Our customers run parcel depots and hospital stores, where staff lift boxes of 5 to 20 kg by hand all day and their backs tire.
We want to offer them a passive back-support exosuit, worn over work clothes, that helps the wearer bend and straighten.

1. Support: at least 13 N·m at the hips, with the wearer bent forward by 45 degrees.
2. Bending: the wearer must still reach a full stoop, 90 degrees at the hips plus 45 degrees in the trunk, with the support on.
3. Sitting: with the support off, he must sit with his thighs at 90 degrees and feel no pull. He switches it on and off himself, by hand, while wearing the suit.
4. Fit: one size for people of 1.60 to 1.85 m with chests of 750 to 1,000 mm. Each puts it on without a helper.
5. Mass: 1.2 kg at most.
6. Duty: at peak, one lift every five seconds. Nothing in the suit may yield or slip at the hardest pull that bending can produce.
7. Upkeep: whatever gives the support will wear out first. The customer must be able to change it on site, without tools or sewing.
8. Environment: warm halls up to 30 °C, so the back must breathe. The whole suit goes through a machine wash at 30 °C.
9. Storage: it hangs by its back on changing-room hooks up to 25 mm wide.
10. No batteries, and nothing to charge.
11. Volume: 3,000 a year.
12. Cost: a middle-priced product. Cost matters, but not more than fit.
13. Maker: a shop that sews bags and harnesses. It cuts cloth flat and can't mould it to shape, and there is no budget for plastics moulds.

**Design reasoning**

**What bending asks of the suit**

1. *Stroke.* A line of pull down the back runs about 130 mm behind the hip and waist joints. A full stoop of 90 + 45 degrees lengthens it by 130 × 2.356 rad = 306 mm. The wearer also tightens the bands beforehand, for which I allow 24 mm. The suit must give 330 mm in all.

2. *Force.* 13 N·m on a 130 mm arm is 100 N, or 50 N a side. A 20 kg box held 0.4 m in front of the spine makes 78 N·m, so the suit helps the back and doesn't replace it.

**Cloth and elastic, or levers at the hips**

3. *Layout.* Sprung hinges at the hips with levers to chest and thigh would need 6.5 N·m a side, only 22 N at the end of a 300 mm lever. But each hinge must sit on the hip joint of every wearer from 1.60 to 1.85 m, needs a clutch for sitting, and puts hard parts beside the thigh. I choose a vest, a hip belt and two thigh cuffs, joined down the back by two elastic bands. A sewing shop can make this.

4. *Crossing.* The shoulder straps lean inward by 15 degrees on their way down. Continued straight, each line crosses the spine and reaches the opposite thigh. Uncrossed straps would have to turn at the belt and need a guide on each side. Crossed, both pass through one sleeve on the spine. The right band is tilted 3 degrees outward, so that it rides over the left one.

**The band: long enough to stretch, short enough to fit**

5. *Elastic.* The band is 50 mm woven tape, polyester over natural rubber, with 200 % stretch, doubled between two metal fittings. Its weave goes taut at 200 N in both plies, which is the rating of the load path. To stretch 330 mm at 200 %, the free length must be at least 165 mm. I set 180 mm between the bars. Less 12 mm for the seam and the stiff neck, 168 mm are free and give 336 mm.

6. *Support.* Cuffs, flesh and pads give in series, taken as 80 mm at full pull. At 45 degrees with 20 mm taken up, 122 mm are drawn: 200 × 122 / (336 + 80) = 59 N a side. Two sides on 130 mm give 15 N·m.

7. *Room below.* The lower fittings stop an estimated 5 mm short of the belt's sleeve at 90 degrees of hip. Any length added at the bottom comes out of that.

**Fittings that let a band go by hand**

8. *Shape.* Each fitting is a 68 × 22 × 3 mm plate of aluminium 5052-H32. The band is sewn through a closed slot. The strap's loop sits on a narrower bar with a 2.5 mm gate in its middle. Bunched to one side, the 1 mm webbing slips out; lying flat, it covers the gate. A band is changed together with both its fittings.

9. *Strength.* The wide bar is 4.5 × 3 mm: 200 N × 52.5 mm / 12 = 875 N·mm on 10.1 mm³, or 86 MPa. The yield is about 190. A hook open at one end would carry 200 N at 14.5 mm, which is 286 MPa, and would bend. With the gate in the middle, each half carries 100 N at 7.6 mm, or 75 MPa.

**On, off and sitting down**

10. *Lock.* The upper strap runs over the shoulder to a toothed cam lock at the collarbone. The band's own pull closes the cam, and a finger lifts it. Unhooking the bands for every walk would leave loose ends that the wearer can't see.

11. *Hand loop.* Past the lock the strap hangs in a loop and is sewn back below it, so it runs twice as far as the hand. Releasing frees 227 mm, and 227 / 130 rad is 100 degrees of hip. Taking up 20 mm puts 10 N in the band and costs 19 N at the hand, plus friction.

12. *Tunnel.* The strap's sewn lap is 2.35 mm thick with its thread and must slide under the shoulder cover. The cover therefore stands on welts 3 mm high, 28 mm apart for 25 mm webbing.

**Holding on to the body**

13. *Pads.* Back, chest, cuff and belt pads are each one cut of a 5 mm laminate, face cloth on open spacer knit, with bound edges. They curve only about straight folds, since the shop can't mould cloth. Between the back pads lies mesh, and a pleat at the loins opens as the back bends.

14. *Cuffs.* The pull enters at a tall peak on the buttock. A facing carries it on round the inside of the thigh. Hangers from the belt hold the cuffs up while the bands are slack.

15. *Back length.* Each load strap has its slider at the cuff's ring, where bending draws it away from the sleeve. The sleeve is 6 mm high and passes the two sewn laps, 4.3 mm together.

16. *Bought parts.* Side-release buckles, cam locks, ladder locks, sliders and the hangers' rings are standard acetal parts for 25 and 20 mm webbing. The cuffs' rings are welded ones of stainless steel. The elastic, mesh, binding, thread and the hand loops' tubular webbing are bought too. There are no cables or hoses.

**Making**

- Seven pads: steel-rule dies, which 3,000 suits a year pay for.
- Covers, welts, facings, hem, patch and sleeve: cut flat by laser.
- Straps: straight webbing, hot-cut to length so that the ends are sealed.
- Fittings: one compound die, then tumbled so that no edge frays the bands, and anodised. At 12,000 a year they pay for the die.

**Assembly**

1. Bind the edges of the flat pads; then sew welts, covers, facings, keepers and buckle tabs on them.
2. Join the back pads by mesh, girth anchor and spine patch; add the hanging loop, and the chest panels with their shoulder links, cam locks, chest strap and girth straps.
3. Sew the belt with its webbing, sleeve and hangers; join it to the vest.
4. Sew the cuffs with their rings and buckles.
5. Loop each elastic through two fittings and close it with three rows through four plies. Sew the load strap round the lower fitting.
6. Thread the pull straps through keeper, tunnel, lock and grip, and sew both ends.
7. Cross the load straps through the sleeve and thread sliders and rings. Then turn and tack a hem on every loose tail, so that it stops at its buckle, lock or slider.
8. Pull both load paths for proof.

**Check against the brief**

1. Support, 13 N·m: met by calculation, 15 N·m with 20 mm taken up; without that it is 12.8. It rests on the assumed 130 mm arm and 80 mm of give, and on a new band whose pull rises evenly with its stretch, so test it on wearers, with new and worn bands.
2. Full stoop: the elastic meets it by calculation, with 330 of 336 mm used on a body that doesn't give at all, and 330 of 416 with the assumed give. The room at the sleeve isn't shown even at the back length drawn: an arm of 134 mm instead of 130 would use up the estimated 5 mm, unless the cuffs ride up under the pull. On shorter backs it is missed: the lower fittings reach the sleeve before 90 degrees. This comes of a band that stretches far enough. The sleeve must become wide and high enough for both lower fittings to run through it, stooping or sitting; its size has to be worked out for the shortest back, and it will stand farther off the belt. From about 82 degrees the cuffs also press on the belly. Their front ends must run lower round the thigh, with strap and buckle, since the one that carries the buckle is too narrow to trim. How far, and how well the cuffs then spread the pull, is to be tried on wearers.
3. Sitting: the lock frees 100 degrees for the 90 needed, but at the back length drawn freedom from pull hangs on the same 5 mm at the sleeve and isn't shown. From about 82 degrees the cuffs press on the belly as in the stoop. On shorter backs it is missed, since the lower fittings reach the sleeve before 90 degrees here too. The wearer holds both levers up while the straps run back.
4. Fit: chest 670 to about 1,290 mm, an estimate to be tried on. On small chests the panels' tips slide under their neighbours. The back length adjusts by an estimated 110 mm shorter and 40 mm longer; the range of statures is to be tested. All four buckles can be reached without a helper.
5. Mass: met, about 0.97 kg of the 1.2 allowed; weigh the first sample.
6. Yield and slip at 200 N: to be tested. The pull stays within this only once the lower fittings run through the sleeve, since one caught there cuts out the elastic. The fitting's bars are at up to 86 MPa, with an estimated 117 at a slot's end. The cuff ring's bar sees about 200 × 26 / 8 = 650 N·mm on 16 mm³, or 41 MPa, which is high for acetal under repeated load. This ring is therefore a welded one of stainless steel, which yields at about 200 MPa; it weighs 14 g, where acetal would weigh 2. The lock is specified for 300 N, only 1.5 times the rating. Locks, buckles, rings, sliders and seams need pull tests, and the bands with their fittings a cycle test at one lift every five seconds.
7. Band changed by hand: 1 mm webbing passes the 2.5 mm gate; to be tried on the first sample.
8. Breathing and washing: to be tested; rubber ages with heat.
9. Hook, 25 mm: met for width, the loop is about 32 mm wide inside at its base. Its ends lap the hem by about 9 mm, since a lap of 3 mm would put the stitches on the tape's very edge. That seam is to be tested.
10. No battery: met.
11. Volume: suited to these tools; sewing time isn't measured.
12. Cost: not costed; material, bought parts and sewing time must be priced before release.
13. Flat cloth and no moulds: met.

I haven't yet put the sleeve and the cuffs' front ends into the model that follows. Both hold up its release.

design.py (build123d, millimetres) builds the pieces and their assembly, and ends with product, the parts list, where each made piece names the folder of its shop programs. Its other words: bodies: what moves as one, the first standing still; joins: how the copies of a body hold; joints: a tree, each at 0 in the pose drawn; stops: copies that meet at the end of a range; couples: gears, screws, belts and cables; springs: their two ends; cables: drawn only; order: each copy with the way it comes from, and how far; show: about six seconds of the product at work; stands: false if it is held, hung or bolted down; mounted: what a wall, door or bench holds; slings: cloth or cord fast to two bodies; yearly: how many are made in a year; spec: the ratings, loads, sizes and flows of such a product. Part 1 of 2:

FILE: design.py
"""Passive back-support exosuit, size S/M, as worn: vest, hip belt, two thigh cuffs and two elastic springs."""
import math
from functools import cache

from build123d import *

# The wearer faces -y and his left is +x. Every textile piece is cut flat and takes its worn shape by rolling about straight folds.

# ---------------------------------------------------------------- stock
WEB_W, WEB_T = 25, 1.0  # woven polyester webbing, from the roll
HANGER_W = 20
PAD_T = 5  # face cloth laminated on the roll to an open 3D spacer knit, and cut as one
CLOTH_T = 1.0
TAPE_T, TAPE_LAP = 0.4, 8  # binding tape, and how far it laps over each side of a pad
MESH_T, MESH_HOLE_D, MESH_PITCH = 0.5, 4, 7.5  # warp-knit mesh from the roll; its eyes are knitted in
THREAD_W, THREAD_H, THREAD_INSET = 0.8, 0.25, 3  # a row of stitches as it lies on the top ply, and its distance from the edges
PLAY = 0.1  # between two layers of one strap
PAD_TOP = PAD_T + TAPE_T
LAYER = WEB_T + PLAY
ON_PAD, ON_FACE = PAD_TOP + WEB_T / 2, PAD_T + WEB_T / 2  # the middle of a strap that crosses a pad's binding, and of one that stays inside it
LAP, HANGER_LAP = 38, 30  # sewn laps with their box and cross, one and a half widths long
TACK_LAP, TACK_PITCH = 18, 3  # a short lap, closed by rows of bar tacks
HEM_L = 14  # the turned end of every loose tail
LEAD = 6  # a strap runs straight this far before it leaves a pad

# ---------------------------------------------------------------- panels, left side
# Seat: x, y, z, yaw, pitch and roll of the pattern's origin. Outline: x, y, corner radius.
# Folds, arm by arm from the origin outward: x, y, heading across the fold, angle round the body, radius.
BACK_SEAT = (0, 122, 300, 180, 13, 0)
LINE_FOOT, LINE_HEADING = (-47, 104), 105  # the line of pull: spring, keeper, tunnel and lock lie on it
PAD_END, PAD_HALF = 454, 25


def on_line(along, outward=0):
    """A point of the back pattern, measured on the line of pull."""
    c, s = math.cos(math.radians(LINE_HEADING)), math.sin(math.radians(LINE_HEADING))
    return LINE_FOOT[0] + along * c - outward * s, LINE_FOOT[1] + along * s + outward * c


BACK_OUTLINE = [(-4, -50, 12), (-8, 40, 200), (*on_line(140, -29), 300), (*on_line(PAD_END, -PAD_HALF), 22), (*on_line(PAD_END, PAD_HALF), 22),
                (*on_line(160, 31), 250), (-96, 115, 200), (-96, 10, 52), (-236, 20, 16), (-228, -39, 14), (-110, -42, 200)]
BACK_FOLDS = [
    [(-54, 112, 90, 23, 135), (*on_line(212), 95, 39, 40), (*on_line(248), 105, 20, 75), (*on_line(283), 109, 17, 90),
     (*on_line(318), 107, 23, 65), (*on_line(352), 104, 28, 50), (*on_line(384), 105, 20, 60)],  # up over the shoulder
    [(-119, -5, 194, 36, 30), (-148, 0, 187, 25, 55), (-178, 0, 183, 20, 50)]]  # the wing under the arm

CHEST_SEAT = (102, -99, 403, 20, 3, 2)
CHEST_OUTLINE = [(-3, 120, 12), (39, 118, 12), (35, 33, 90), (89, -33, 16), (72, -74, 16), (-15, -37, 200), (-79, -24, 16), (-78, 15, 16), (-21, 36, 55)]
CHEST_FOLDS = [[(8, 60, 95, 23, 50), (9, 88, 93, 8, 75)], [(42, -8, -14, 25, 30), (62, -16, -11, 23, 35)], [(-46, -5, 183, 25, 25)]]

BELT_SEAT = (0, 112, 164, 180, -12, 0)
BELT_L, BELT_H, BELT_END_R = 758, 56, 25
BELT_FOLDS = [(-x, 0, 180, angle, radius) for x, angle, radius in (
    (80, 22, 50), (115, 20, 90), (156, 25, 75), (198, 18, 105), (240, 18, 100), (280, 32, 50), (322, 24, 30))]  # the left half

CUFF_SEAT = (100, 113, -79, 180, 14, -3)
CUFF_OUTLINE = [(63, 145, 14), (20, 154, 14), (-19, 47, 110), (-180, 10, 300), (-343, -98, 26), (-305, -157, 26), (-150, -62, 300), (11, -46, 300),
                (97, -76, 300), (200, -104, 300), (304, -133, 100), (353, -136, 12), (363, -107, 12), (321, -90, 100), (215, -60, 300), (145, -39, 200), (42, 10, 60)]
CUFF_FOLDS = [
    [(20, 80, 95, 18, 90)],  # the peak on the buttock
    [(-44, -15, 178, 40, 25), (-76, -16, 185, 31, 50), (-116, -18, 192, 20, 95), (-192, -24, 199, 26, 65), (-230, -36, 198, 21, 75),
     (-268, -52, 205, 28, 45), (-300, -68, 201, 30, 25)],  # round the outside of the thigh
    [(62, -38, -4, 50, 20), (88, -50, -1, 24, 50), (118, -60, 0, 10, 125), (152, -70, -4, 13, 125), (188, -78, -15, 13, 110),
     (222, -86, -22, 8, 155), (256, -92, -29, 33, 45), (290, -96, -22, 39, 30)]]  # between the legs, and over the outer arm in front

# ---------------------------------------------------------------- how flat cloth is draped
def heading(degrees):
    return Vector(math.cos(math.radians(degrees)), math.sin(math.radians(degrees)))


def step(frame, x=0, z=0, dip=0, y=0):
    """The frame moved along its own axes, its nose then dipped."""
    return Plane(frame.location * Location((x, y, z), (0, dip, 0)))


def about_face(frame):
    return Plane(frame.origin, -frame.x_dir, frame.z_dir)


def opposite(frame):
    """The same frame on the wearer's other side."""
    return Plane(*(Vector(-v.X, v.Y, v.Z) for v in (frame.origin, frame.x_dir, frame.z_dir)))


class Fold:
    """Cloth that lies in the plane `before` rolls about an axis. start, way and width give the rolled strip in the pattern."""

    def __init__(self, before, axis, angle):
        self.before, self.axis, self.angle = before, axis, angle
        centre = before.to_local_coords(axis.position)
        forward = axis.direction.cross(before.z_dir) * (-centre.Z * angle)
        self.start, self.radius = Vector(centre.X, centre.Y), centre.Z
        self.way = Vector(forward.dot(before.x_dir), forward.dot(before.y_dir)).normalized()
        self.width = abs(self.radius * math.radians(angle))
        self.after = self.plane(self.width)

    def depth(self, point):
        return (Vector(point) - self.start).dot(self.way)

    def plane(self, depth):
        """The pattern's plane where it touches the roll, that far into the fold."""
        arm = self.before.from_local_coords(self.way * -depth) - self.axis.position
        arm, x, z = (v.rotate(self.axis, self.angle * depth / self.width) for v in (arm, self.before.x_dir, self.before.z_dir))
        return Plane(self.axis.position + arm, x, z)

    def divide(self, face, depth):
        """The parts of a pattern before and beyond a line that far into the fold."""
        parts = face.split(Plane(self.start + self.way * depth, z_dir=self.way), keep=Keep.ALL)
        parts = [f for part in (parts if isinstance(parts, list) else [parts]) for f in part.faces()]
        return [f for f in parts if self.depth(f.center()) < depth], [f for f in parts if self.depth(f.center()) > depth]


class Drape:
    """A surface that unrolls: a flat seat, and arms of folds that lead away from it."""

    def __init__(self, seat, arms):
        self.seat, self.arms = seat, arms

    def entered(self, point):
        """The folds between the seat and a point of the pattern, each with how far the point lies in it."""
        passed = {}
        for arm in self.arms:
            for fold in arm:
                if fold.depth(point) <= 0:
                    break
                passed[fold] = min(fold.depth(point), fold.width)
            if passed:
                break
        return passed

    def frame(self, point, toward, height=0):
        """The frame that touches the surface at a point of the pattern and looks toward another."""
        plane, way = self.seat, Vector(toward) - Vector(point)
        for fold, depth in list(self.entered(point).items())[-1:]:
            plane = fold.plane(depth)
        return Plane(plane.from_local_coords(Vector(point) + Vector(0, 0, height)), plane.x_dir * way.X + plane.y_dir * way.Y, plane.z_dir)

    def patches(self, pattern):
        """The pattern in flat and rolled patches, each with its plane or its fold."""
        rest, out = [pattern], []
        for arm in self.arms:
            parts = [arm[0].divide(face, 0) for face in rest]
            rest, ahead = [f for near, _ in parts for f in near], [f for _, far in parts for f in far]
            for last, fold in zip([None, *arm], arm):
                corners = [fold.depth(v) for face in ahead for v in face.vertices()]
                for depth in sorted({0, fold.width, *(round(d, 6) for d in corners if 0.01 < d < fold.width - 0.01)})[last is None:]:
                    parts = [fold.divide(face, depth) for face in ahead]
                    out += [(f, fold if depth else fold.before) for near, _ in parts for f in near]
                    ahead = [f for _, far in parts for f in far]
            out += [(face, arm[-1].after) for face in ahead]
        return out + [(face, self.seat) for face in rest]

    def ply(self, pattern, low, high):
        """The solid between two heights over the pattern."""
        patches, skin = self.patches(pattern), []
        middles = [edge @ 0.5 for face, _ in patches for edge in face.edges()]
        for face, on in patches:
            rim = [edge for edge in face.edges() if sum((edge @ 0.5 - m).length < 1e-4 for m in middles) == 1]
            if isinstance(on, Plane):
                skin += [face.moved(on.offset(h).location) for h in (low, high)]
                rails = [[edge.moved(on.offset(h).location) for h in (low, high)] for edge in rim]
            else:
                rails = []
                for edge in rim:
                    count = 5 + round(abs(on.angle * (on.depth(edge @ 1) - on.depth(edge @ 0)) / on.width) / 10)
                    points = sorted((edge @ (k / count) for k in range(count + 1)), key=on.depth)
                    depths = [on.depth(p) for p in points]
                    planes, shares = [on.plane(d) for d in depths], [(d - depths[0]) / (depths[-1] - depths[0]) for d in depths]
                    rails.append([Edge.make_spline([plane.from_local_coords(p + Vector(0, 0, h)) for plane, p in zip(planes, points)], parameters=shares)
                                  for h in (low, high)])
                skin += [Face.make_surface_from_curves(*pair) for pair in zip(*rails)]
            skin += [Face.make_surface_from_curves(*pair) for pair in rails]
        return Solid(Shell(skin)).fix()


def panel(seat, arms, side=1):
    """The drape of a pad from its seat and its rows of folds; side -1 gives the right one."""
    x, y, z, yaw, pitch, roll = seat
    base, folded = Plane(Pos(side * x, y, z) * Rot(0, 0, side * yaw) * Rot(90 + pitch, 0, 0) * Rot(0, 0, side * roll)), []
    for rows in arms:
        plane, arm = base, []
        for u, v, across, angle, radius in rows:
            way = heading(across if side > 0 else 180 - across)
            centre = Vector(side * u, v, -math.copysign(radius, angle)) - way * (abs(math.radians(angle)) * radius / 2)
            arm.append(Fold(plane, Axis(plane.from_local_coords(centre), plane.y_dir * way.X - plane.x_dir * way.Y), angle))
            plane = arm[-1].after
        folded.append(arm)
    return Drape(base, folded)


def pattern(corners):
    """A flat pattern from its corners and their radii."""
    with BuildSketch() as flat:
        Polygon(*[c[:2] for c in corners], align=None)
        for x, y, radius in (c for c in corners if len(c) > 2):
            fillet(flat.vertices().sort_by_distance((x, y, 0))[0], radius)
    return flat.face()


def cloth(drape, outline, low, thickness, holes=()):
    """One ply of cloth, with the eyes of its knit. It carries its cutting data with it."""
    blank = drape.ply(outline, low, low + thickness)
    with BuildPart() as ply:
        add(blank)
        if holes:
            with Locations(*[drape.frame(spot, (spot[0] + 1, spot[1]), low + thickness / 2) for spot in holes]):
                Cylinder(MESH_HOLE_D / 2, 2 * thickness, mode=Mode.SUBTRACT)
    piece = ply.part
    piece.cutting = {"drape": drape, "outline": outline, "low": low, "thickness": thickness, "side": 1}
    return piece


def mirrored(left):
    """The right piece of a pair."""
    piece = mirror(left, Plane.YZ)
    if hasattr(left, "cutting"):
        piece.cutting = {**left.cutting, "side": -1}
    return piece


def binding(drape, outline):
    """Tape folded over a pad's edge all round."""
    sense = 1 if outline.is_inside(outline.outer_wire() @ 0 + (outline.outer_wire() % 0).rotate(Axis.Z, 90)) else -1
    round_edge = [(-TAPE_T - 1.6 * math.sin(math.radians(a)), PAD_T / 2 - (PAD_T / 2 + TAPE_T) * math.cos(math.radians(a))) for a in range(0, 181, 30)]
    section = [(TAPE_LAP, 0), (TAPE_LAP, -TAPE_T), *round_edge, (TAPE_LAP, PAD_TOP), (TAPE_LAP, PAD_T), (-TAPE_T, PAD_T), (-1.6, PAD_T / 2), (-TAPE_T, 0)]
    rim = outline.outer_wire()
    count = round(rim.length / 4)
    stations = [(rim @ (k / count), (rim % (k / count)).rotate(Axis.Z, 90 * sense)) for k in range(count)]
    frames = {inset: [drape.frame(p + inward * inset, p + inward * 20) for p, inward in stations] for inset in {round(i, 6) for i, _ in section}}
    rails = [Edge.make_spline([f.origin + f.z_dir * h for f in frames[round(inset, 6)]], periodic=True, parameters=list(range(count + 1))) for inset, h in section]
    with BuildPart() as tape:
        add(Solid(Shell([Face.make_surface_from_curves(a, b) for a, b in zip(rails, rails[1:] + rails[:1])])).fix())
    return tape.part


# A strap is a chain of runs, and each run is (first frame, [(axis, angle), ...], last frame).
def lie(drape, start, end, height, lead=(LEAD, LEAD)):
    """A run that lies on a pad, straight from one point of its pattern to another."""
    way = (Vector(end) - Vector(start)).normalized()
    first, last = Vector(start) + way * lead[0], Vector(end) - way * lead[1]
    before, after = drape.entered(first), drape.entered(last)
    crossed = sorted({*before, *after}, key=lambda fold: (fold.width / 2 - fold.depth(first)) / fold.way.dot(way))
    turns = [(fold.axis, fold.angle * (after.get(fold, 0) - before.get(fold, 0)) / fold.width) for fold in crossed]
    drift = sum(way.cross(fold.way).Z * (after.get(fold, 0) - before.get(fold, 0)) * height / fold.radius for fold in crossed)  # over slanting folds
    return (step(drape.frame(first, first + way, height), -lead[0]), [turn for turn in turns if abs(turn[1]) > 1e-6],
            step(drape.frame(last, last + way, height), lead[1], y=drift))


def wind(frame, route):
    """A run in a frame's side view, from (x, z) round bars (x, z, radius; negative clockwise) to (x, z)."""
    spots = [(*spot, 0)[:3] for spot in route]
    slopes = [math.degrees(math.atan2(b[1] - a[1], b[0] - a[0]) - math.asin((b[2] - a[2]) / math.dist(a[:2], b[:2]))) for a, b in zip(spots, spots[1:])]
    turns = [(Axis(step(frame, x, z).origin, -frame.y_dir), (b - a) % math.copysign(360, r)) for (x, z, r), a, b in zip(spots[1:], slopes, slopes[1:])]
    return step(frame, *spots[0][:2], -slopes[0]), turns, step(frame, *spots[-1][:2], -slopes[-1])


def backward(run):
    return about_face(run[2]), [(axis, -angle) for axis, angle in run[1][::-1]], about_face(run[0])


def span(start, end, width):
    """The folds of a free length between two frames: one across it at each end, and a slanting one that twists it."""
    length = (end.origin - start.origin).length
    ease = min(length / 8, 12)
    a, b, across = step(start, ease).origin, step(end, -ease).origin, end.y_dir * math.copysign(1, end.y_dir.dot(start.y_dir))
    ways = []
    for hand in (1.25 * width, -1.25 * width):
        corner, slant = a + start.y_dir * hand, b - across * hand - a - start.y_dir * hand
        normals = [start.z_dir, *(slant.cross(v).normalized() for v in (start.y_dir, across)), end.x_dir.cross(across)]
        creases = [(a, start.x_dir, ease - 0.6), (corner, b - a, (0.25 * length - 1.5 * ease - 0.8) * 2 * abs(hand) / slant.length), (b, end.x_dir, ease - 0.6)]
        turns = []
        for (spot, forward, setback), n, m in zip(creases, normals, normals[1:]):
            if (angle := n.get_angle(m)) > 0.02:
                radius = min(setback / math.tan(math.radians(angle / 2)), 400)
                turns.append((Axis(spot + (n + m) / (1 + n.dot(m)) * math.copysign(radius, -(m - n).dot(forward)), n.cross(m)), angle))
        ways.append(turns)
    return min(ways, key=lambda turns: sum(angle for _, angle in turns))


def chained(*runs, width=WEB_W):
    """Runs joined into one by the free lengths between them."""
    turns = list(runs[0][1])
    for last, run in zip(runs, runs[1:]):
        turns += (span(last[2], run[0], width) if (last[2].origin - run[0].origin).length > 0.01 else []) + run[1]
    return runs[0][0], turns, runs[-1][2]


def unwound(run):
    """The folds of a run, its length, and the frame at which straight tape arrives."""
    plane, folds = run[0], []
    for axis, angle in run[1]:
        folds.append(Fold(plane, axis, angle))
        plane = folds[-1].after
    length = plane.to_local_coords(run[2].origin).X
    return folds, length, step(plane, length)


def webbing(*runs, held=0, width=WEB_W, thickness=WEB_T):
    """A straight length of tape through its runs. It lies true in the held one, and its sewn ends fall where they come."""
    seat = runs[held][0]
    onward, ahead, _ = unwound(chained(*runs[held:], width=width))
    start, turns, _ = chained(*runs[:held], (seat, [], seat), width=width)
    back, behind, _ = unwound((seat, [(axis, -angle) for axis, angle in turns[::-1]], start))
    outline = pattern([(behind, -width / 2), (ahead, -width / 2), (ahead, width / 2), (behind, width / 2)])
    return cloth(Drape(seat, [arm for arm in (onward, back) if arm]), outline, -thickness / 2, thickness)


def stitches(*points):
    """The top thread of a seam, along a path. The seam goes through every ply of its lap; only this side is drawn"""
    with BuildPart() as seam:
        with BuildSketch():
            for a, b in zip(points, points[1:]):
                SlotCenterPoint((Vector(a) + Vector(b)) / 2, b, THREAD_W)
        extrude(amount=THREAD_H)
    return seam.part


def box_and_cross(length, width):
    x, y = length / 2 - THREAD_INSET, width / 2 - THREAD_INSET
    return stitches((-x, -y), (x, -y), (x, y), (-x, y), (-x, -y), (x, y), (x, -y), (-x, y))


def bar_tacks(rows, width):
    y = width / 2 - THREAD_INSET / 2
    return stitches(*(((k - (rows - 1) / 2) * TACK_PITCH, side * (-1) ** k * y) for k in range(rows) for side in (-1, 1)))


# ---------------------------------------------------------------- hardware; most have their origin on a bar, with the strap along x
LOOP_R = 3.3  # a sewn loop round a bar, to the middle of the webbing
LOOP_L = 13  # from the bar to where the loop's legs meet
BAR_D = 5
RAIL_W = 3
SLOT_PLAY = 1  # slots are this much wider than their webbing

# Side-release buckle for 25 mm webbing
BUCKLE_W, BUCKLE_H, BUCKLE_L, SOCKET_L = 31, 8, 49, 31
BUCKLE_SLOT, BUCKLE_BAR, BUCKLE_WALL, BUCKLE_MOUTH = 3.5, 3.2, 1.4, 6
SOCKET_DEPTH = SOCKET_L - 1.6 * BUCKLE_BAR - BUCKLE_SLOT
PLUG_NIP = (BUCKLE_L - SOCKET_L - 1.5 * BUCKLE_BAR - BUCKLE_SLOT, BUCKLE_H / 2, 4.2)  # x and z of the bar, radius of the strap round it

# Ladder lock for 25 mm webbing
LOCK_GUARD, LOCK_L, LOCK_H = 8.5, 40, 6
LOCK_NIP = (11.5, 0.5, 3.1)
LOCK_TAB = [(16.4, -0.85), (21, -0.85), (31.5, 2.4), (31.5, 4.4), (21, 2), (16.4, 1.05)]

# Cam lock for 25 mm webbing, from its seat on the pad. The strap runs straight through; the spring's pull draws the cam shut.
CAM_L, CAM_W, CAM_H, CAM_BACK, CAM_MOUTH = 26, 34, 12, -10, -15
CAM_RAMP = [(-12, WEB_T / 2), (11, 7)]  # the strap's middle, up over the anvil
CAM_ANVIL = [(-8, 0), (5, 0), (5, 4.3), (3, 4.1), (-8, 1.0)]
CAM_BAR, CAM_BAR_L, CAM_BAR_T = (9, 2.1), 8, 2  # takes the shoulder link
CAM_PIVOT, CAM_PIN_D, CAM_PIN_PLAY, CAM_LIFT = (-5, 8.5), 4, 0.1, 40
CAM_SLOPE = math.degrees(math.atan2(CAM_RAMP[1][1] - CAM_RAMP[0][1], CAM_RAMP[1][0] - CAM_RAMP[0][0]))
# Three teeth on a rising spiral: degrees before dead centre, and radius of the tip. The middle one stands 0.7 off the anvil, 0.3 into the webbing.
# Ten degrees more leave 0.3, and the teeth would meet the anvil before dead centre, so that the cam follows a worn strap and can't turn over
CAM_TEETH, CAM_TOOTH_H, CAM_TOOTH_FACE = [(14, 5.8), (27, 6.4), (40, 7.0)], 0.8, 3
CAM_NOSE = [tuple(Vector(CAM_PIVOT) + heading(CAM_SLOPE - 90 + a) * r)[:2]
            for angle, tip in CAM_TEETH for a, r in ((angle - CAM_TOOTH_FACE, tip - CAM_TOOTH_H), (angle, tip))]
CAM_LEVER = [(-6, 5.5), *CAM_NOSE, (2.5, 8.5), (12, 9), (19, 10), (19, CAM_H), (12, 11.5), (2.5, CAM_H), (CAM_PIVOT[0], CAM_H)]
CAM_WINDOW = (6.5, 7, 21)  # x, length, width

# Sliders and rings: a heavy size in the load path, a light one on the hangers. A slider's slots pass two plies, and stop a hem.
SLIDER_BAR_D, HANGER_SLIDER_BAR_D, SLIDER_SLOT = 6, 3, 3.5
SLIDER_PITCH, HANGER_SLIDER_PITCH = SLIDER_BAR_D + SLIDER_SLOT, HANGER_SLIDER_BAR_D + SLIDER_SLOT
RING_PITCH, RING_RAIL_W = 12, 4.5

# Spring: woven elastic, doubled through two fittings. As drawn the slack is just taken up, and it is at its free length.
ELASTIC_W, ELASTIC_T = 50, 1.0
ELASTIC_L = 180  # between the fittings' bars, since woven tape doesn't stretch through a full stoop on less
ELASTIC_NECK, ELASTIC_ROWS, ELASTIC_TAIL = 12, 3, 20  # from a bar to the first row of stitches; the rows that close the loop; from the last to both cut ends
ELASTIC_SEAM = (ELASTIC_ROWS - 1) * TACK_PITCH
ELASTIC_PULL, ELASTIC_LIMIT = 200, 2.0  # newtons in both plies, and the strain, at which the weave goes taut and shields its rubber threads
ELASTIC_FREE = ELASTIC_L - ELASTIC_SEAM - ELASTIC_NECK / 2  # the seam doesn't stretch, and the four plies below it half as much
FITTING_T, FITTING_W, FITTING_NOSE_W, FITTING_BAR, FITTING_SLOT, FITTING_PITCH = 3, 68, 42, 4.5, 3.5, 17.5
FITTING_GATE = 2.5  # parts the narrow bar in its middle, inside the strap's loop
SPRING_FOOT = -4  # the lower fitting's wide bar, along the line of pull
SPRING_LIFT = 4.1  # its middle over the binding


def make_buckle_socket():
    with BuildPart() as socket:
        with BuildSketch():
            with Locations((-SOCKET_L / 2, 0)):
                RectangleRounded(SOCKET_L, BUCKLE_W, 0.1 * BUCKLE_W)
            with Locations(*[(-BUCKLE_MOUTH - 0.45 * (SOCKET_DEPTH - BUCKLE_MOUTH), side * BUCKLE_W * 0.62) for side in (-1, 1)]):
                Ellipse(0.42 * (SOCKET_DEPTH - BUCKLE_MOUTH), 0.27 * BUCKLE_W, mode=Mode.SUBTRACT)  # bays where fingers reach the prongs
        extrude(amount=BUCKLE_H)
        with BuildSketch(Plane.XZ):  # thinner toward the strap
            Polygon((0, 0), (0, BUCKLE_H), (-SOCKET_DEPTH * 0.7, BUCKLE_H), (-SOCKET_L, 0.72 * BUCKLE_H), (-SOCKET_L, 0.28 * BUCKLE_H), (-SOCKET_DEPTH * 0.7, 0), align=None)
        extrude(amount=BUCKLE_W, both=True, mode=Mode.INTERSECT)
        fillet(socket.faces().sort_by(Axis.Z)[-1].edges() + socket.faces().sort_by(Axis.Z)[0].edges(), 0.06 * BUCKLE_H)
        with Locations((-SOCKET_DEPTH / 2, 0, BUCKLE_H / 2)):
            Box(SOCKET_DEPTH, 0.84 * BUCKLE_W, BUCKLE_H - 2 * BUCKLE_WALL, mode=Mode.SUBTRACT)
        with Locations((-BUCKLE_MOUTH - 0.43 * (SOCKET_DEPTH - BUCKLE_MOUTH), 0, BUCKLE_H / 2)):  # the windows at the sides
            Box(0.86 * (SOCKET_DEPTH - BUCKLE_MOUTH), BUCKLE_W + 1, BUCKLE_H - 2 * BUCKLE_WALL, mode=Mode.SUBTRACT)
        with Locations((-SOCKET_L + BUCKLE_BAR + BUCKLE_SLOT / 2, 0)):
            Box(BUCKLE_SLOT, WEB_W + SLOT_PLAY, 3 * BUCKLE_H, mode=Mode.SUBTRACT)
    return socket.part


def make_buckle_plug():
    tip, base, catch = SOCKET_DEPTH - 1, BUCKLE_L - SOCKET_L, -BUCKLE_MOUTH - 0.2
    arm, thick, knee = 0.42 * BUCKLE_W - 0.2, 0.09 * BUCKLE_W, -0.5 * (BUCKLE_MOUTH + SOCKET_DEPTH - 1)
    with BuildPart() as plug:
        with BuildSketch(Plane.XY.offset(BUCKLE_WALL + 0.2)):
            for side in (-1, 1):  # prongs, each with a shoulder behind the socket's mouth
                with BuildLine():
                    Polyline((1, side * (arm - thick)), (1, side * arm), (catch, side * arm), (catch, side * BUCKLE_W / 2))
                    Spline((catch, side * BUCKLE_W / 2), (knee, side * 0.47 * BUCKLE_W), (-tip, side * 0.24 * BUCKLE_W))
                    Polyline((-tip, side * 0.24 * BUCKLE_W), (-tip, side * 0.17 * BUCKLE_W), (knee, side * (arm - thick)), (1, side * (arm - thick)))
                make_face()
            with Locations((1 - tip * 0.42, 0)):
                Rectangle(tip * 0.84, 0.12 * BUCKLE_W)  # the guide between them
        extrude(amount=BUCKLE_H - 2 * BUCKLE_WALL - 0.4)
        with BuildSketch(Plane.XZ):  # the half that stays outside
            Polygon((0.1, 0), (0.1, BUCKLE_H), (0.2 * base, BUCKLE_H), (base, 0.7 * BUCKLE_H), (base, 0.3 * BUCKLE_H), (0.2 * base, 0), align=None)
        extrude(amount=BUCKLE_W / 2, both=True)
        fillet(plug.edges().group_by(Axis.X)[-1].filter_by(Axis.Z), 0.1 * BUCKLE_W)
        with Locations(*[(PLUG_NIP[0] + side * (BUCKLE_BAR + BUCKLE_SLOT) / 2, 0) for side in (-1, 1)]):
            Box(BUCKLE_SLOT, WEB_W + SLOT_PLAY, 3 * BUCKLE_H, mode=Mode.SUBTRACT)
    return plug.part


def make_ladder_lock():
    inside = WEB_W + SLOT_PLAY
    with BuildPart() as lock:
        with BuildSketch(Plane.XZ):  # side rails
            Polygon((-LOCK_GUARD - 1.5, 0), (-3, -LOCK_H / 2), (20, -LOCK_H / 2), LOCK_TAB[2], LOCK_TAB[3], (16, LOCK_H / 2 + 1), (-LOCK_GUARD - 1.5, LOCK_H / 2 + 1), align=None)
        extrude(amount=inside / 2 + RAIL_W, both=True)
        Box(2 * LOCK_L, inside, 3 * LOCK_H, mode=Mode.SUBTRACT)
        with BuildSketch(Plane.XZ):
            Circle(BAR_D / 2)  # takes the sewn loop
            with Locations(LOCK_NIP[:2]):
                Circle(BAR_D / 2)  # the free strap goes round this
            with Locations((-LOCK_GUARD, LOCK_H / 2 - 0.3)):
                RectangleRounded(3, 2.6, 0.8)  # guard bar
            Polygon(*LOCK_TAB, align=None)  # its nose nips the strap; its far end is the lift tab
            with Locations((LOCK_TAB[0][0], (LOCK_TAB[0][1] + LOCK_TAB[-1][1]) / 2)):
                Circle((LOCK_TAB[-1][1] - LOCK_TAB[0][1]) / 2)
        extrude(amount=inside / 2, both=True)
        with BuildSketch():
            with Locations((LOCK_TAB[2][0] - (LOCK_L + 1.5) / 2, 0)):
                RectangleRounded(LOCK_L + 1.5, inside + 2 * RAIL_W, 4)
        extrude(amount=LOCK_H, both=True, mode=Mode.INTERSECT)
    return lock.part


def make_cam_base():
    inside, front = WEB_W + SLOT_PLAY, CAM_BACK + CAM_L
    with BuildPart() as base:
        with BuildSketch(Plane.XZ):  # side walls
            Polygon((CAM_BACK, 0), (front, 0), (front, CAM_H - 2), (0, CAM_H), (CAM_BACK + 2, CAM_H), (CAM_BACK, CAM_H - 2), align=None)
        extrude(amount=CAM_W / 2, both=True)
        fillet(base.edges().filter_by(Axis.Z), 1.5)
        Box(3 * CAM_L, inside, 3 * CAM_H, mode=Mode.SUBTRACT)
        with BuildSketch(Plane.XZ):
            Polygon(*CAM_ANVIL, align=None)
            with Locations((CAM_BAR[0] + (CAM_BAR_L - CAM_BAR_T) / 2, CAM_BAR[1])):
                SlotOverall(CAM_BAR_L, CAM_BAR_T)
        extrude(amount=inside / 2, both=True)
        with BuildSketch(Plane.XZ):
            with Locations(CAM_PIVOT):
                Circle(CAM_PIN_D / 2)
        extrude(amount=CAM_W / 2 - 1, both=True, mode=Mode.SUBTRACT)
    return base.part


def make_cam_lever():
    with BuildPart() as lever:
        with BuildSketch(Plane.XZ):
            Polygon(*CAM_LEVER, align=None)
            with Locations(CAM_PIVOT):
                Circle(CAM_H - CAM_PIVOT[1])
        extrude(amount=(WEB_W + SLOT_PLAY) / 2 - 2 * PLAY, both=True)
        fillet(lever.edges().group_by(Axis.X)[-1].filter_by(Axis.Y), 0.8)
        with BuildSketch():
            with Locations((CAM_WINDOW[0], 0)):
                RectangleRounded(*CAM_WINDOW[1:], 2)
        extrude(amount=2 * CAM_H, mode=Mode.SUBTRACT)
        with BuildSketch(Plane.XZ):
            with Locations(CAM_PIVOT):
                Circle((CAM_PIN_D - CAM_PIN_PLAY) / 2)
        extrude(amount=CAM_W / 2 - 1 - 2 * PLAY, both=True)
    return lever.part


def slider_bars(bar):
    """The radius of a ply round a slider's bar, and the heights of its outer and middle bars over the lowest ply."""
    r = bar / 2 + WEB_T / 2 + PLAY
    return r, r + LAYER, bar / 2 + PLAY


def slider(width, pitch, bar):
    inside, (_, outer, middle) = width + SLOT_PLAY, slider_bars(bar)
    with BuildPart() as glide:
        with BuildSketch():
            RectangleRounded(2 * pitch + bar + 1, inside + 2 * RAIL_W, 3.5)
            Rectangle(3 * pitch, inside, mode=Mode.SUBTRACT)
        extrude(amount=outer + bar / 2 + 0.3)
        with BuildSketch(Plane.XZ):
            with Locations((-pitch, outer), (0, middle), (pitch, outer)):
                Circle(bar / 2)
        extrude(amount=inside / 2 + 0.5, both=True)
    return glide.part


def ring(width, bar, rail):
    with BuildPart() as loop:
        with BuildSketch():
            with Locations((RING_PITCH / 2, 0)):
                RectangleRounded(RING_PITCH + bar, width + SLOT_PLAY + 2 * rail, rail + 0.5)
                Rectangle(RING_PITCH - bar, width + SLOT_PLAY, mode=Mode.SUBTRACT)
        extrude(amount=bar / 2, both=True)
        fillet(loop.edges().filter_by(Axis.Z, reverse=True), bar / 2 - 0.7)
    return loop.part


def make_slider():
    return slider(WEB_W, SLIDER_PITCH, SLIDER_BAR_D)


def make_hanger_slider():
    return slider(HANGER_W, HANGER_SLIDER_PITCH, HANGER_SLIDER_BAR_D)


def make_cuff_ring():
    return ring(WEB_W, BAR_D, RING_RAIL_W)


def make_hanger_ring():
    return ring(HANGER_W, BAR_D - 1, RAIL_W)


FITTING_NOSE, FITTING_SEAT, FITTING_EYE_W = FITTING_PITCH + FITTING_BAR / 2, FITTING_PITCH - FITTING_BAR / 2, WEB_W + 4  # the narrow bar's two edges, and its slot
FITTING_HALF = [(-FITTING_BAR / 2, FITTING_W / 2, 3), (FITTING_BAR + FITTING_SLOT, FITTING_W / 2, 5), (FITTING_NOSE, FITTING_NOSE_W / 2, 3),
                (FITTING_NOSE, FITTING_GATE / 2, 1.5), (FITTING_SEAT, FITTING_GATE / 2, 1.5),
                (FITTING_SEAT, FITTING_EYE_W / 2, 1.7), (FITTING_SEAT - FITTING_SLOT, FITTING_EYE_W / 2, 1.7)]
FITTING_OUTLINE = [(x, -y, radius) for x, y, radius in FITTING_HALF] + FITTING_HALF[::-1]
ELASTIC_SLOT_AT, ELASTIC_SLOT_L = (FITTING_BAR + FITTING_SLOT) / 2, ELASTIC_W + 2.5


def make_spring_fitting():
    """A spring is changed with both its fittings: each strap's sewn loop is bunched to one side and led out through the gate. Lying flat, it covers the gate and stays on."""
    with BuildPart() as fitting:
        with BuildSketch():
            add(pattern(FITTING_OUTLINE))
            with Locations((ELASTIC_SLOT_AT, 0)):
                SlotOverall(ELASTIC_SLOT_L, FITTING_SLOT, rotation=90, mode=Mode.SUBTRACT)
        extrude(amount=FITTING_T / 2, both=True)
    return fitting.part


# ---------------------------------------------------------------- how webbing is rove through the hardware
def sewn_loop(start, end, over=1):
    """Round a bar at x = LOOP_L and back onto itself; the first leg lies on z = 0."""
    return [(start, 0), (LOOP_L, over * LOOP_R, over * LOOP_R), (1.5, over * (LAYER + 4), -over * 4), (end, over * LAYER)]


def nipped(bar, start, end):
    """In under the nose, round the bar, and out again between the nose and its own standing part."""
    x, z, r = bar
    return [(x + start, z - r), (x, z, -r), (x + math.sqrt(1.1 + (r + 1.55) ** 2 - (r - LAYER - 1.55) ** 2) + 0.1, z - r + LAYER + 1.55, 1.55), (x + end, z - r + LAYER)]


def doubled(reach, ends, pitch, bar):
    """Through a slider, round a bar at (0, LOOP_R), and back through the slider over itself; both plies run on so far beyond the slider's middle."""
    r, outer, middle = slider_bars(bar)
    return [(-reach - ends, 0), (-reach - pitch, outer, r + LAYER), (-reach, middle, -r), (-reach + pitch, outer, r + LAYER), (0, LOOP_R, LOOP_R),
            (-reach + pitch, outer, -r), (-reach, middle, r + LAYER), (-reach - pitch, outer, -r), (-reach - ends, LAYER)]


def hemmed(run, over=1):
    """A run whose end, once threaded, is turned twice and bar-tacked, so that it can't run out of its buckle or slider. The tack isn't drawn"""
    inner = 1.5 * WEB_T + PLAY / 2
    outer = inner + LAYER / 2
    tip = HEM_L - outer - WEB_T / 2
    _, turns, end = wind(run[2], [(0, 0), (tip, over * outer, over * outer), (inner + WEB_T / 2, over * (LAYER + inner), over * inner), (tip, over * LAYER)])
    return run[0], run[1] + turns, end


def tab_bar(seat, dip, lap=LAP):
    """The bar that a tab holds, when the middle of its lap is sewn at seat."""
    return step(seat, lap / 2 + LOOP_L, LOOP_R, dip)


def buckle_on(bar):
    return step(bar, SOCKET_L - BUCKLE_BAR / 2, -BUCKLE_H / 2)


def aimed(frame, target):
    """The frame dipped about its y axis to look at a point."""
    spot = frame.to_local_coords(target)
    return step(frame, dip=-math.degrees(math.atan2(spot.Z, spot.X)))


def along(start, degrees, length=100):
    return Vector(start) + heading(degrees) * length


def bridge(outline, half, rise, thickness, slant=0, ramp=50):
    """Cloth that is sewn down at both ends and leaves a passage, 2 x half wide, under its middle."""
    radius = 1.5 * thickness + 0.3
    run = (rise - 2 * radius * (1 - math.cos(math.radians(ramp)))) / math.sin(math.radians(ramp))
    roll = math.radians(ramp) * radius
    rows = [(*tuple(along((half, 0), slant, s))[:2], slant, angle, radius) for s, angle in ((roll / 2, ramp), (1.5 * roll + run, -ramp))]
    drape = panel((0, 0, rise + thickness / 2, 0, -90, 0), [rows, both_ways(rows)])
    return cloth(drape, pattern(outline), -thickness / 2, thickness)


def both_ways(rows):
    return [(-x, y, 180 - across, angle, radius) for x, y, across, angle, radius in rows]


# ---------------------------------------------------------------- where everything sits, left side
BACK, CHEST, CUFF = panel(BACK_SEAT, BACK_FOLDS), panel(CHEST_SEAT, CHEST_FOLDS), panel(CUFF_SEAT, CUFF_FOLDS)
BELT = panel(BELT_SEAT, [BELT_FOLDS, both_ways(BELT_FOLDS)])
BELT_OUTLINE = [(x * BELT_L / 2, y * BELT_H / 2, BELT_END_R) for x, y in ((-1, -1), (1, -1), (1, 1), (-1, 1))]

# Along the line of pull
SPRING_TOP = SPRING_FOOT + ELASTIC_L
SPRING_NOSE = SPRING_TOP + FITTING_PITCH  # the upper fitting's narrow bar
PULL_LAP, PULL_TACKS_AT = (210, 248), 231  # where the pull strap lies on itself, over the shoulder's edge
PULL_EYE_R, PULL_EYE_DIP = PAD_TOP + SPRING_LIFT - ON_PAD, 21  # the strap round the narrow bar; its outer leg falls so many degrees onto the lap
KEEPER_AT, KEEPER_RISE, KEEPER_TACK_AT = 226.5, 3.4, 22.5
TUNNEL, TUNNEL_SLANT = (243, 403), 6  # its ends, and how far the rear hem is off square
WELT_T, WELT_W, COVER_HALF = 3.0, 7, 21  # the tunnel is high enough for the pull strap's lap
LOCK_AT = 416
# The pull strap hangs from the lock in a loop, and its end is sewn back under the lock. It runs back until the grip meets the lock: 227 mm, which frees
# 100 degrees for sitting. The grip is then still a hand loop, 58 long and 21 open. It is drawn with the slack taken up, and hangs lower than a released one
PULL_TIP, PULL_LOOP_R, PULL_TURN = (175, 24), 12, (25, 1.55)  # the centre of the loop's tip, from the lock's seat; its radius; x and radius of the turned-in end
GRIP_L, GRIP_BORE, GRIP_WALL, GRIP_TILT = 46, 2, 0.6, 15  # from that centre to the mouth, where its two legs meet; it stands off the chest by so many degrees
GRIP_MOUTH = heading(180 - math.degrees(math.asin((GRIP_BORE / 2 + GRIP_WALL + PLAY) / GRIP_L))) * GRIP_L  # the middle of its outer leg
GRIP_FLARE = math.degrees(math.asin(PULL_LOOP_R / GRIP_L) - math.asin(GRIP_MOUTH.Y / GRIP_L))
PULL_HOME = (CAM_BACK + CAM_L + GRIP_L - 0.5, 19.5)  # the tip's centre when the grip meets the lock
PULL_OUT = round(2 * math.dist(PULL_TIP, PULL_HOME), 1)  # the strap runs twice as far as the tip
SPRING_SKEW = 0.5  # the spring's own line, off the line of pull
SPRING_TILTS = {"left": 0, "right": 3}  # the right spring lies outside the left one, like its strap; in a bend its foot rides over the other
FITTING_DIP = 20  # the lower fittings turn on their wide bars into the line of the load straps

UPPER_FITTING = BACK.frame(on_line(SPRING_TOP), along(on_line(SPRING_TOP), LINE_HEADING + SPRING_SKEW), PAD_TOP + SPRING_LIFT)
SPRINGS = {side: step(step(UPPER_FITTING, dip=tilt), -ELASTIC_L) for side, tilt in SPRING_TILTS.items()}
LOWER_FITTINGS = {side: step(about_face(frame), dip=SPRING_TILTS[side] + FITTING_DIP) for side, frame in SPRINGS.items()}
KEEPER = BACK.frame(on_line(KEEPER_AT), on_line(KEEPER_AT, -100), PAD_TOP)
KEEPER_MOUTH = step(KEEPER, 0, KEEPER_RISE, y=-WEB_W / 2)
PULL_IN = round(UPPER_FITTING.to_local_coords(KEEPER_MOUTH.origin).X - FITTING_NOSE, 1)  # until the fitting meets the keeper
PULL_RUN = lie(BACK, on_line(SPRING_NOSE), on_line(LOCK_AT + CAM_MOUTH), ON_PAD, (0, 0))
COLLAR_LOCK = step(PULL_RUN[2], -CAM_MOUTH, -WEB_T / 2)
PULL_LOOP = step(COLLAR_LOCK, *PULL_TIP, -GRIP_TILT)

# Chest: straps are sewn from a point of the pattern, along a heading, over one lap only. Beyond it they lie free,
# so that on a small chest each panel's outer tip slides under its wing, and the right panel's front tip under the left one.
CHEST_NECK, CHEST_NECK_HEADING = (5, 81), 72
CHEST_TAB_AT, CHEST_HEADING, CHEST_DIP = (-18, -5), 179, 16
CHEST_STRAP_LIES = (-32, 44)  # from and to, on the right panel, along the tab's line
GIRTH_AT, GIRTH_HEADING, GIRTH_LIES = (20, -13), -33, 66
CHEST_TAB = CHEST.frame(CHEST_TAB_AT, along(CHEST_TAB_AT, CHEST_HEADING), ON_FACE)
CHEST_BUCKLE = buckle_on(tab_bar(CHEST_TAB, CHEST_DIP))
CHEST_LAP = step(CHEST_TAB, CHEST_STRAP_LIES[0] + LAP / 2, ON_PAD - ON_FACE)

CHEST_TAIL = (58, 44)  # to its turn, and from there to its hem

# Wing
WING_FOOT, WING_HEADING = (0, -12), 180
WING_LOCK_AT, WING_LOCK_DIP, WING_KEEPER_AT = 150, 24, 210
WING_RUN = lie(BACK, WING_FOOT, along(WING_FOOT, WING_HEADING, WING_LOCK_AT - LOOP_L), ON_PAD)
WING_LOCK = step(WING_RUN[2], LOOP_L, LOOP_R, WING_LOCK_DIP)
WING_KEEPER = BACK.frame(along(WING_FOOT, WING_HEADING, WING_KEEPER_AT), along(along(WING_FOOT, WING_HEADING, WING_KEEPER_AT), WING_HEADING + 90), PAD_TOP)
PATCH_FOOT, PATCH_TOP = (-34, 38), (36, 20)  # the patch on the spine: from the anchor's middle, and half widths
SPINE_PATCH = BACK.frame(WING_FOOT, along(WING_FOOT, 90), PAD_TOP)

# Belt
BELT_TAB_AT, BELT_DIP = -294, 13
BELT_TAB = BELT.frame((BELT_TAB_AT, 0), (-BELT_L, 0), ON_FACE)
BELT_BUCKLE = buckle_on(tab_bar(BELT_TAB, BELT_DIP))
BELT_KEEPER_AT, BELT_TAIL_PLAY = 342, 0.6
BELT_KEEPER = BELT.frame((BELT_KEEPER_AT, 0), (BELT_KEEPER_AT, 100), PAD_TOP)
BELT_STRAP_AT, BELT_SEAM_END = 70, 180
# Only webbing runs through the sleeve: the sewn laps of both load straps, one on the other, are 4.3 thick. The lower fittings stop short of it at 90 degrees of hip.
SLEEVE_HALF, SLEEVE_H, SLEEVE_RISE, SLEEVE_SLANT, SLEEVE_RAMP, SLEEVE_SEAM = 43, 40, 6, 20, 45, 10
SLEEVE_FOOT, SLEEVE_REACH, SLEEVE_AT = 52, 65, -8  # to its seam as worn, and to its end as cut; its middle on the belt
SLEEVE = BELT.frame((0, SLEEVE_AT), (100, SLEEVE_AT), PAD_TOP)
SLEEVE_TAPE = Plane(SLEEVE.location * Location((SLEEVE_FOOT, 0, CLOTH_T), (0, 0, 90 + SLEEVE_SLANT)) * Pos(0, -SLEEVE_SEAM / 2))
HANGER_AT, HANGER_HEADING, HANGER_CLEAR = (-223, -3), -103, 0.4  # the middle of its lap on the pad; the belt strap crosses it so much higher

# Cuff
PEAK_TAB_AT, PEAK_HEADING, PEAK_DIP = (46, 113), 79, 0
FACING_T = 0.5
SIDE_TAB_AT, SIDE_HEADING, SIDE_DIP = (-164, -4), 105, 0
CUFF_TAB_AT, CUFF_HEADING, CUFF_DIP = (329, -113.5), -21, 44
CUFF_STRAP_AT, CUFF_STRAP_HEADING, CUFF_STRAP_LIES = (-95, -6), 204, 98  # sewn over one lap; the rest lies free and can be drawn in
PEAK_TAB = CUFF.frame(PEAK_TAB_AT, along(PEAK_TAB_AT, PEAK_HEADING), ON_PAD + FACING_T)
SIDE_TAB = CUFF.frame(SIDE_TAB_AT, along(SIDE_TAB_AT, SIDE_HEADING), ON_PAD)
CUFF_TAB = CUFF.frame(CUFF_TAB_AT, along(CUFF_TAB_AT, CUFF_HEADING), ON_PAD)
CUFF_RING, HANGER_RING = tab_bar(PEAK_TAB, PEAK_DIP), tab_bar(SIDE_TAB, SIDE_DIP, HANGER_LAP)
CUFF_BUCKLE = buckle_on(tab_bar(CUFF_TAB, CUFF_DIP))
CUFF_KEEPER_AT = along(CUFF_STRAP_AT, CUFF_STRAP_HEADING, 20)  # takes the strap's tail on a thin leg
CUFF_KEEPER = CUFF.frame(CUFF_KEEPER_AT, along(CUFF_KEEPER_AT, CUFF_STRAP_HEADING + 90), PAD_T)

# Load straps: the right one crosses outside the left one. Each has its slider below the belt, at the cuff's ring, where bending draws it away from the sleeve.
# The back length is set there, 1 to 1, and the slider stays in its place: drawing the tail shortens it by 110 mm, and letting it out lengthens it by 40.
LOAD_REACH, SLIDER_DIP, LOAD_CROSSING = 22, -2, 16.5  # slider above the ring, and its lean; x at the belt's middle
LOAD_TAIL, LOAD_TAIL_R = 28, 4  # the tail turns down, and its hem lies behind the cuff's ring
LOAD_LIFTS = {"left": ON_PAD + MESH_T + PLAY, "right": ON_PAD + MESH_T + PLAY + 3 * LAYER}
SPINE = panel(BELT_SEAT, [[(0, 21, 90, -26, 25)]])  # the straps leave the sleeve and bridge the small of the back
LOAD_WAY = [along((LOAD_CROSSING, 0), LINE_HEADING, s) for s in (48, 28, 11, -27)]  # on it: the bridge, its foot, and into and out of the sleeve
LOAD_LAPS = {side: step(about_face(frame), -FITTING_PITCH - LOOP_L, -LOOP_R) for side, frame in LOWER_FITTINGS.items()}
LOAD_FOOT = step(about_face(step(opposite(CUFF_RING), RING_PITCH, 0, SLIDER_DIP)), 0, -LOOP_R)  # the left spring's strap ends on the right cuff
HANGER_REACH, HANGER_TAIL = 48, 22
HANGER_SEAT = BELT.frame(HANGER_AT, along(HANGER_AT, HANGER_HEADING), ON_PAD)
HANGER_RUN = wind(HANGER_SEAT, [(-HANGER_LAP / 2, 0), (HANGER_LAP, 0)])
HANGER_FRAME = step(about_face(aimed(step(HANGER_RING, RING_PITCH), step(HANGER_RUN[2], 0, 5).origin)), 0, -LOOP_R)


# ---------------------------------------------------------------- straps, as runs
def pull_strap():
    """From the upper fitting, under the keeper, through the tunnel and the collarbone lock, round the hand loop, and back onto the shoulder link."""
    (x0, z0), (x1, z1), (x2, r2), radius = *CAM_RAMP, PULL_TURN, 4
    neck = GRIP_MOUTH + heading(GRIP_FLARE + 90) * radius  # the outer leg turns about this into the grip
    outer = tuple(Vector(PULL_TIP) + neck.rotate(Axis.Z, GRIP_TILT))[:2]
    flare = math.degrees(math.atan2(outer[1] - radius - z1, outer[0] - x1))
    crest = Vector(x1, z1) - heading((CAM_SLOPE + flare) / 2 + 90) * radius / math.cos(math.radians(CAM_SLOPE - flare) / 2)
    low = WEB_T / 2 + 2 * LAYER
    loop = [(CAM_MOUTH, z0), (x0 - radius * math.tan(math.radians(CAM_SLOPE / 2)), z0 + radius, radius), (crest.X, crest.Y, -radius),
            (*outer, radius), (*PULL_TIP, -PULL_LOOP_R), (x2, low + r2, r2), (x2 + TACK_LAP, low)]
    bar, wrap = step(PULL_RUN[0], 0, PULL_EYE_R), 180 + PULL_EYE_DIP
    eye = step(step(bar, dip=wrap), 0, -PULL_EYE_R), [(Axis(bar.origin, -bar.y_dir), wrap)], PULL_RUN[0]
    return [lie(BACK, on_line(PULL_LAP[1]), on_line(PULL_LAP[0]), ON_PAD + LAYER, (0, LEAD)), eye, PULL_RUN, wind(COLLAR_LOCK, loop)]


def shoulder_link():
    """Doubled from the chest panel, over the end of the shoulder pad and round the lock's bar."""
    neck, reach, (x, z) = along(CHEST_NECK, CHEST_NECK_HEADING, LAP), PULL_TURN[0] + TACK_LAP, CAM_BAR
    low, radius = WEB_T / 2, z - WEB_T / 2
    loop = [(reach, low), (x, z, -radius), (x + CAM_BAR_L, z + radius - 3, -3), (x + CAM_BAR_L + 5, low + LAYER + 3, 3), (reach, low + LAYER)]
    return [lie(CHEST, CHEST_NECK, neck, ON_PAD), wind(COLLAR_LOCK, loop), lie(CHEST, neck, CHEST_NECK, ON_PAD + LAYER + 2 * PLAY)]


def chest_strap():
    """From the right chest panel to the plug; its tail turns down and hangs."""
    start, end = (along(CHEST_TAB_AT, CHEST_HEADING, s) for s in CHEST_STRAP_LIES)
    plug = wind(CHEST_BUCKLE, nipped(PLUG_NIP, 10, 11))
    tail = step(plug[2], 24, 0.6)
    crease = Axis(step(tail, CHEST_TAIL[0], 3).origin, -tail.y_dir - tail.x_dir * 1.3)
    hanging = Fold(tail, crease, 165)
    return [lie(panel(CHEST_SEAT, CHEST_FOLDS, -1), (-start.X, start.Y), (-end.X, end.Y), ON_PAD), plug,
            hemmed((tail, [(crease, hanging.angle)], step(hanging.after, sum(CHEST_TAIL))))]


def girth_anchor():
    """One length across the spine from lock to lock, which closes the hoop round the chest."""
    halves = []
    for side in (-1, 1):
        drape, (x, y) = panel(BACK_SEAT, BACK_FOLDS, side), (-side * (WING_LOCK_AT - LOOP_L), WING_FOOT[1])
        out = lie(drape, WING_FOOT, (x, y), ON_PAD)
        loop, lap = wind(out[2], sewn_loop(0, 0)), lie(drape, (x, y), (x + side * LAP, y), ON_PAD + LAYER)
        halves.append((out[0], out[1] + loop[1] + lap[1], lap[2]))
    return [backward(halves[0]), halves[1]]


def girth_strap():
    """From the chest panel under the arm, through the keeper and the lock on the wing, and back through the keeper."""
    tip, near = (along(WING_FOOT, WING_HEADING, WING_KEEPER_AT + s) for s in (19, -10))
    return [lie(CHEST, GIRTH_AT, along(GIRTH_AT, GIRTH_HEADING, GIRTH_LIES), ON_PAD), lie(BACK, tip, near, ON_PAD),
            wind(WING_LOCK, nipped(LOCK_NIP, 10, 10)), hemmed(lie(BACK, near, along(tip, WING_HEADING, 18), ON_PAD + LAYER + PLAY, (LEAD, 24)))]


def belt_strap():
    """From the right half of the pad, over the hanger, to the plug; its tail lies back along it, under a keeper."""
    end, (*nip, (x, z)), over = (BELT_L / 2 - 4, 0), nipped(PLUG_NIP, 10, 11), -HANGER_AT[0]
    return [lie(BELT, (BELT_STRAP_AT, 0), (over - HANGER_LAP, 0), ON_PAD, (LEAD, 0)),
            lie(BELT, (over - HANGER_W + 4, 0), (over + HANGER_W - 4, 0), ON_PAD + LAYER + HANGER_CLEAR, (0, 0)),
            lie(BELT, (over + HANGER_LAP, 0), end, ON_PAD, (0, LEAD)), wind(BELT_BUCKLE, [*nip, (x, z + BELT_TAIL_PLAY)]),
            hemmed(lie(BELT, end, (BELT_KEEPER_AT - WEB_W, 0), ON_PAD + LAYER + BELT_TAIL_PLAY))]


def cuff_strap():
    return [lie(CUFF, CUFF_STRAP_AT, along(CUFF_STRAP_AT, CUFF_STRAP_HEADING, CUFF_STRAP_LIES), ON_PAD), hemmed(wind(CUFF_BUCKLE, nipped(PLUG_NIP, 10, 62)))]


def hanger():
    return [HANGER_RUN, hemmed(wind(HANGER_FRAME, doubled(HANGER_REACH, HANGER_TAIL, HANGER_SLIDER_PITCH, HANGER_SLIDER_BAR_D)), over=-1)]


def load_strap(side):
    """Sewn round the lower fitting, through the belt's sleeve and the slider, round the ring on the opposite cuff, and back through the slider under itself.
    Drawn for the left spring."""
    standing, *rove, (x, z) = doubled(LOAD_REACH, SLIDER_PITCH + LEAD, SLIDER_PITCH, SLIDER_BAR_D)[::-1]
    foot = wind(LOAD_FOOT, [standing, *((u, w, -r) for u, w, r in rove), (x, z - LOAD_TAIL_R, LOAD_TAIL_R), (x + LOAD_TAIL, z - 2 * LOAD_TAIL_R)])
    return [backward(wind(LOAD_LAPS[side], sewn_loop(-LAP, -LAP))), lie(SPINE, LOAD_WAY[0], LOAD_WAY[-1], LOAD_LIFTS[side]), hemmed(foot)]


# ---------------------------------------------------------------- pads: one cut of laminate each, bound with tape
def make_left_back_pad():
    return cloth(BACK, pattern(BACK_OUTLINE), 0, PAD_T)


def make_right_back_pad():
    return mirrored(make_left_back_pad())


def make_left_back_binding():
    return binding(BACK, pattern(BACK_OUTLINE))


def make_right_back_binding():
    return mirrored(make_left_back_binding())


def make_left_chest_pad():
    return cloth(CHEST, pattern(CHEST_OUTLINE), 0, PAD_T)


def make_right_chest_pad():
    return mirrored(make_left_chest_pad())


def make_left_chest_binding():
    return binding(CHEST, pattern(CHEST_OUTLINE))


def make_right_chest_binding():
    return mirrored(make_left_chest_binding())


def make_left_cuff_pad():
    return cloth(CUFF, pattern(CUFF_OUTLINE), 0, PAD_T)


def make_right_cuff_pad():
    return mirrored(make_left_cuff_pad())


def make_left_cuff_binding():
    return binding(CUFF, pattern(CUFF_OUTLINE))


def make_right_cuff_binding():
    return mirrored(make_left_cuff_binding())


def make_belt_pad():
    return cloth(BELT, pattern(BELT_OUTLINE), 0, PAD_T)


def make_belt_binding():
    return binding(BELT, pattern(BELT_OUTLINE))


# ---------------------------------------------------------------- covers, facings and mesh
BACK_MESH_OUTLINE = [(24, -28, 3), (24, 40, 100), (91, 334, 3), (-91, 334, 3), (-24, 40, 100), (-24, -28, 3)]
BACK_MESH_FOLDS = [[BACK_FOLDS[0][0], (0, 309, 90, 39, 40)]]
MESH_HEM_W, MESH_HEM_HALF, MESH_SEAM = 10, 77, 13
HANGING_W, HANGING_CORNER, HANGING_HEADING, HANGING_LEG = 10, (20, 264), 80, 70  # the loop that the suit is hung up by
LUMBAR_TAPE_W = 6
LUMBAR_HALVES = (104, 58, 88)  # half widths under the vest, at its waist and on the belt
PLEAT_R, PLEAT_INSET = 0.8, 6
FACING_EDGE = [(90, 170), (37, 170), (21, 95, 200), (16, -4, 80), (130, -104), (294, -150), (324, -70), (200, 60)]  # what of the cuff the facing covers


def strip(start, end, inner, outer):
    """A pattern along the line of pull."""
    slant = math.tan(math.radians(TUNNEL_SLANT))
    return pattern([on_line(start + slant * inner, inner), on_line(end, inner), on_line(end, outer), on_line(start + slant * outer, outer)])


def mesh_eyes(outline, border):
    """Staggered eyes over a pattern, short of its border."""
    rows = range(-60, 61)
    spots = [((i + j % 2 / 2) * MESH_PITCH, j * MESH_PITCH * math.sqrt(3) / 2) for i in rows for j in rows]
    box, rim = outline.bounding_box(), outline.outer_wire()
    return [(x, y) for x, y in spots if box.min.X < x < box.max.X and box.min.Y < y < box.max.Y and outline.is_inside((x, y, 0)) and rim.distance_to((x, y, 0)) > border]


def make_left_shoulder_cover():
    """The roof of the tunnel in which the pull strap slides."""
    return cloth(BACK, strip(*TUNNEL, -COVER_HALF, COVER_HALF), PAD_TOP + WELT_T, CLOTH_T)


def make_right_shoulder_cover():
    return mirrored(make_left_shoulder_cover())


def make_left_inner_welt():
    """A side wall of the tunnel"""
    return cloth(BACK, strip(*TUNNEL, -COVER_HALF, WELT_W - COVER_HALF), PAD_TOP, WELT_T)


def make_right_inner_welt():
    return mirrored(make_left_inner_welt())


def make_left_outer_welt():
    return cloth(BACK, strip(*TUNNEL, COVER_HALF - WELT_W, COVER_HALF), PAD_TOP, WELT_T)


def make_right_outer_welt():
    return mirrored(make_left_outer_welt())


def make_left_cuff_facing():
    """Runs up under the ring's tab and is sewn with it; it carries the pull from the peak round the inside of the thigh."""
    return cloth(CUFF, (pattern(CUFF_OUTLINE) & pattern(FACING_EDGE)).face(), PAD_TOP, FACING_T)


def make_right_cuff_facing():
    return mirrored(make_left_cuff_facing())


def make_back_mesh():
    outline = pattern(BACK_MESH_OUTLINE)
    return cloth(panel(BACK_SEAT, BACK_MESH_FOLDS), outline, -TAPE_T - MESH_T, MESH_T, mesh_eyes(outline, MESH_SEAM))


def make_mesh_hem():
    top = BACK_MESH_OUTLINE[2][1]
    outline = pattern([(-MESH_HEM_HALF, top), (3 - MESH_HEM_HALF, top - MESH_HEM_W), (MESH_HEM_HALF - 3, top - MESH_HEM_W), (MESH_HEM_HALF, top)])
    return cloth(Drape(panel(BACK_SEAT, BACK_MESH_FOLDS).arms[0][-1].after, []), outline, -TAPE_T, WEB_T)


def make_hanging_loop():
    """Tape with two mitred folds, caught in the mesh's hem."""
    mesh, height, halves = panel(BACK_SEAT, BACK_MESH_FOLDS), WEB_T - TAPE_T + MESH_T / 2, []
    for side in (-1, 1):
        corner, end, mitre = (Vector(side * v.X, v.Y) for v in (Vector(HANGING_CORNER), along(HANGING_CORNER, HANGING_HEADING, HANGING_LEG),
                                                                along(HANGING_CORNER, HANGING_HEADING / 2)))
        crease, leg = mesh.frame(corner, mitre, height + PLEAT_R), lie(mesh, corner, end, height, (0, 0))
        halves.append((mesh.frame((0, corner.Y), corner, height + 2 * PLEAT_R), [(Axis(crease.origin, crease.x_dir), side * 180), *leg[1]], leg[2]))
    return webbing(backward(halves[0]), halves[1], held=1, width=HANGING_W, thickness=MESH_T)


def make_spine_patch():
    """Joins the two back pads at their foot, over the girth anchor."""
    corners = [(x, side * half) for side, ends in ((-1, (PATCH_FOOT, PATCH_TOP)), (1, (PATCH_TOP, PATCH_FOOT))) for x, half in ends]
    return bridge(corners, WEB_W / 2 + PLAY, LAYER, FACING_T, ramp=30)
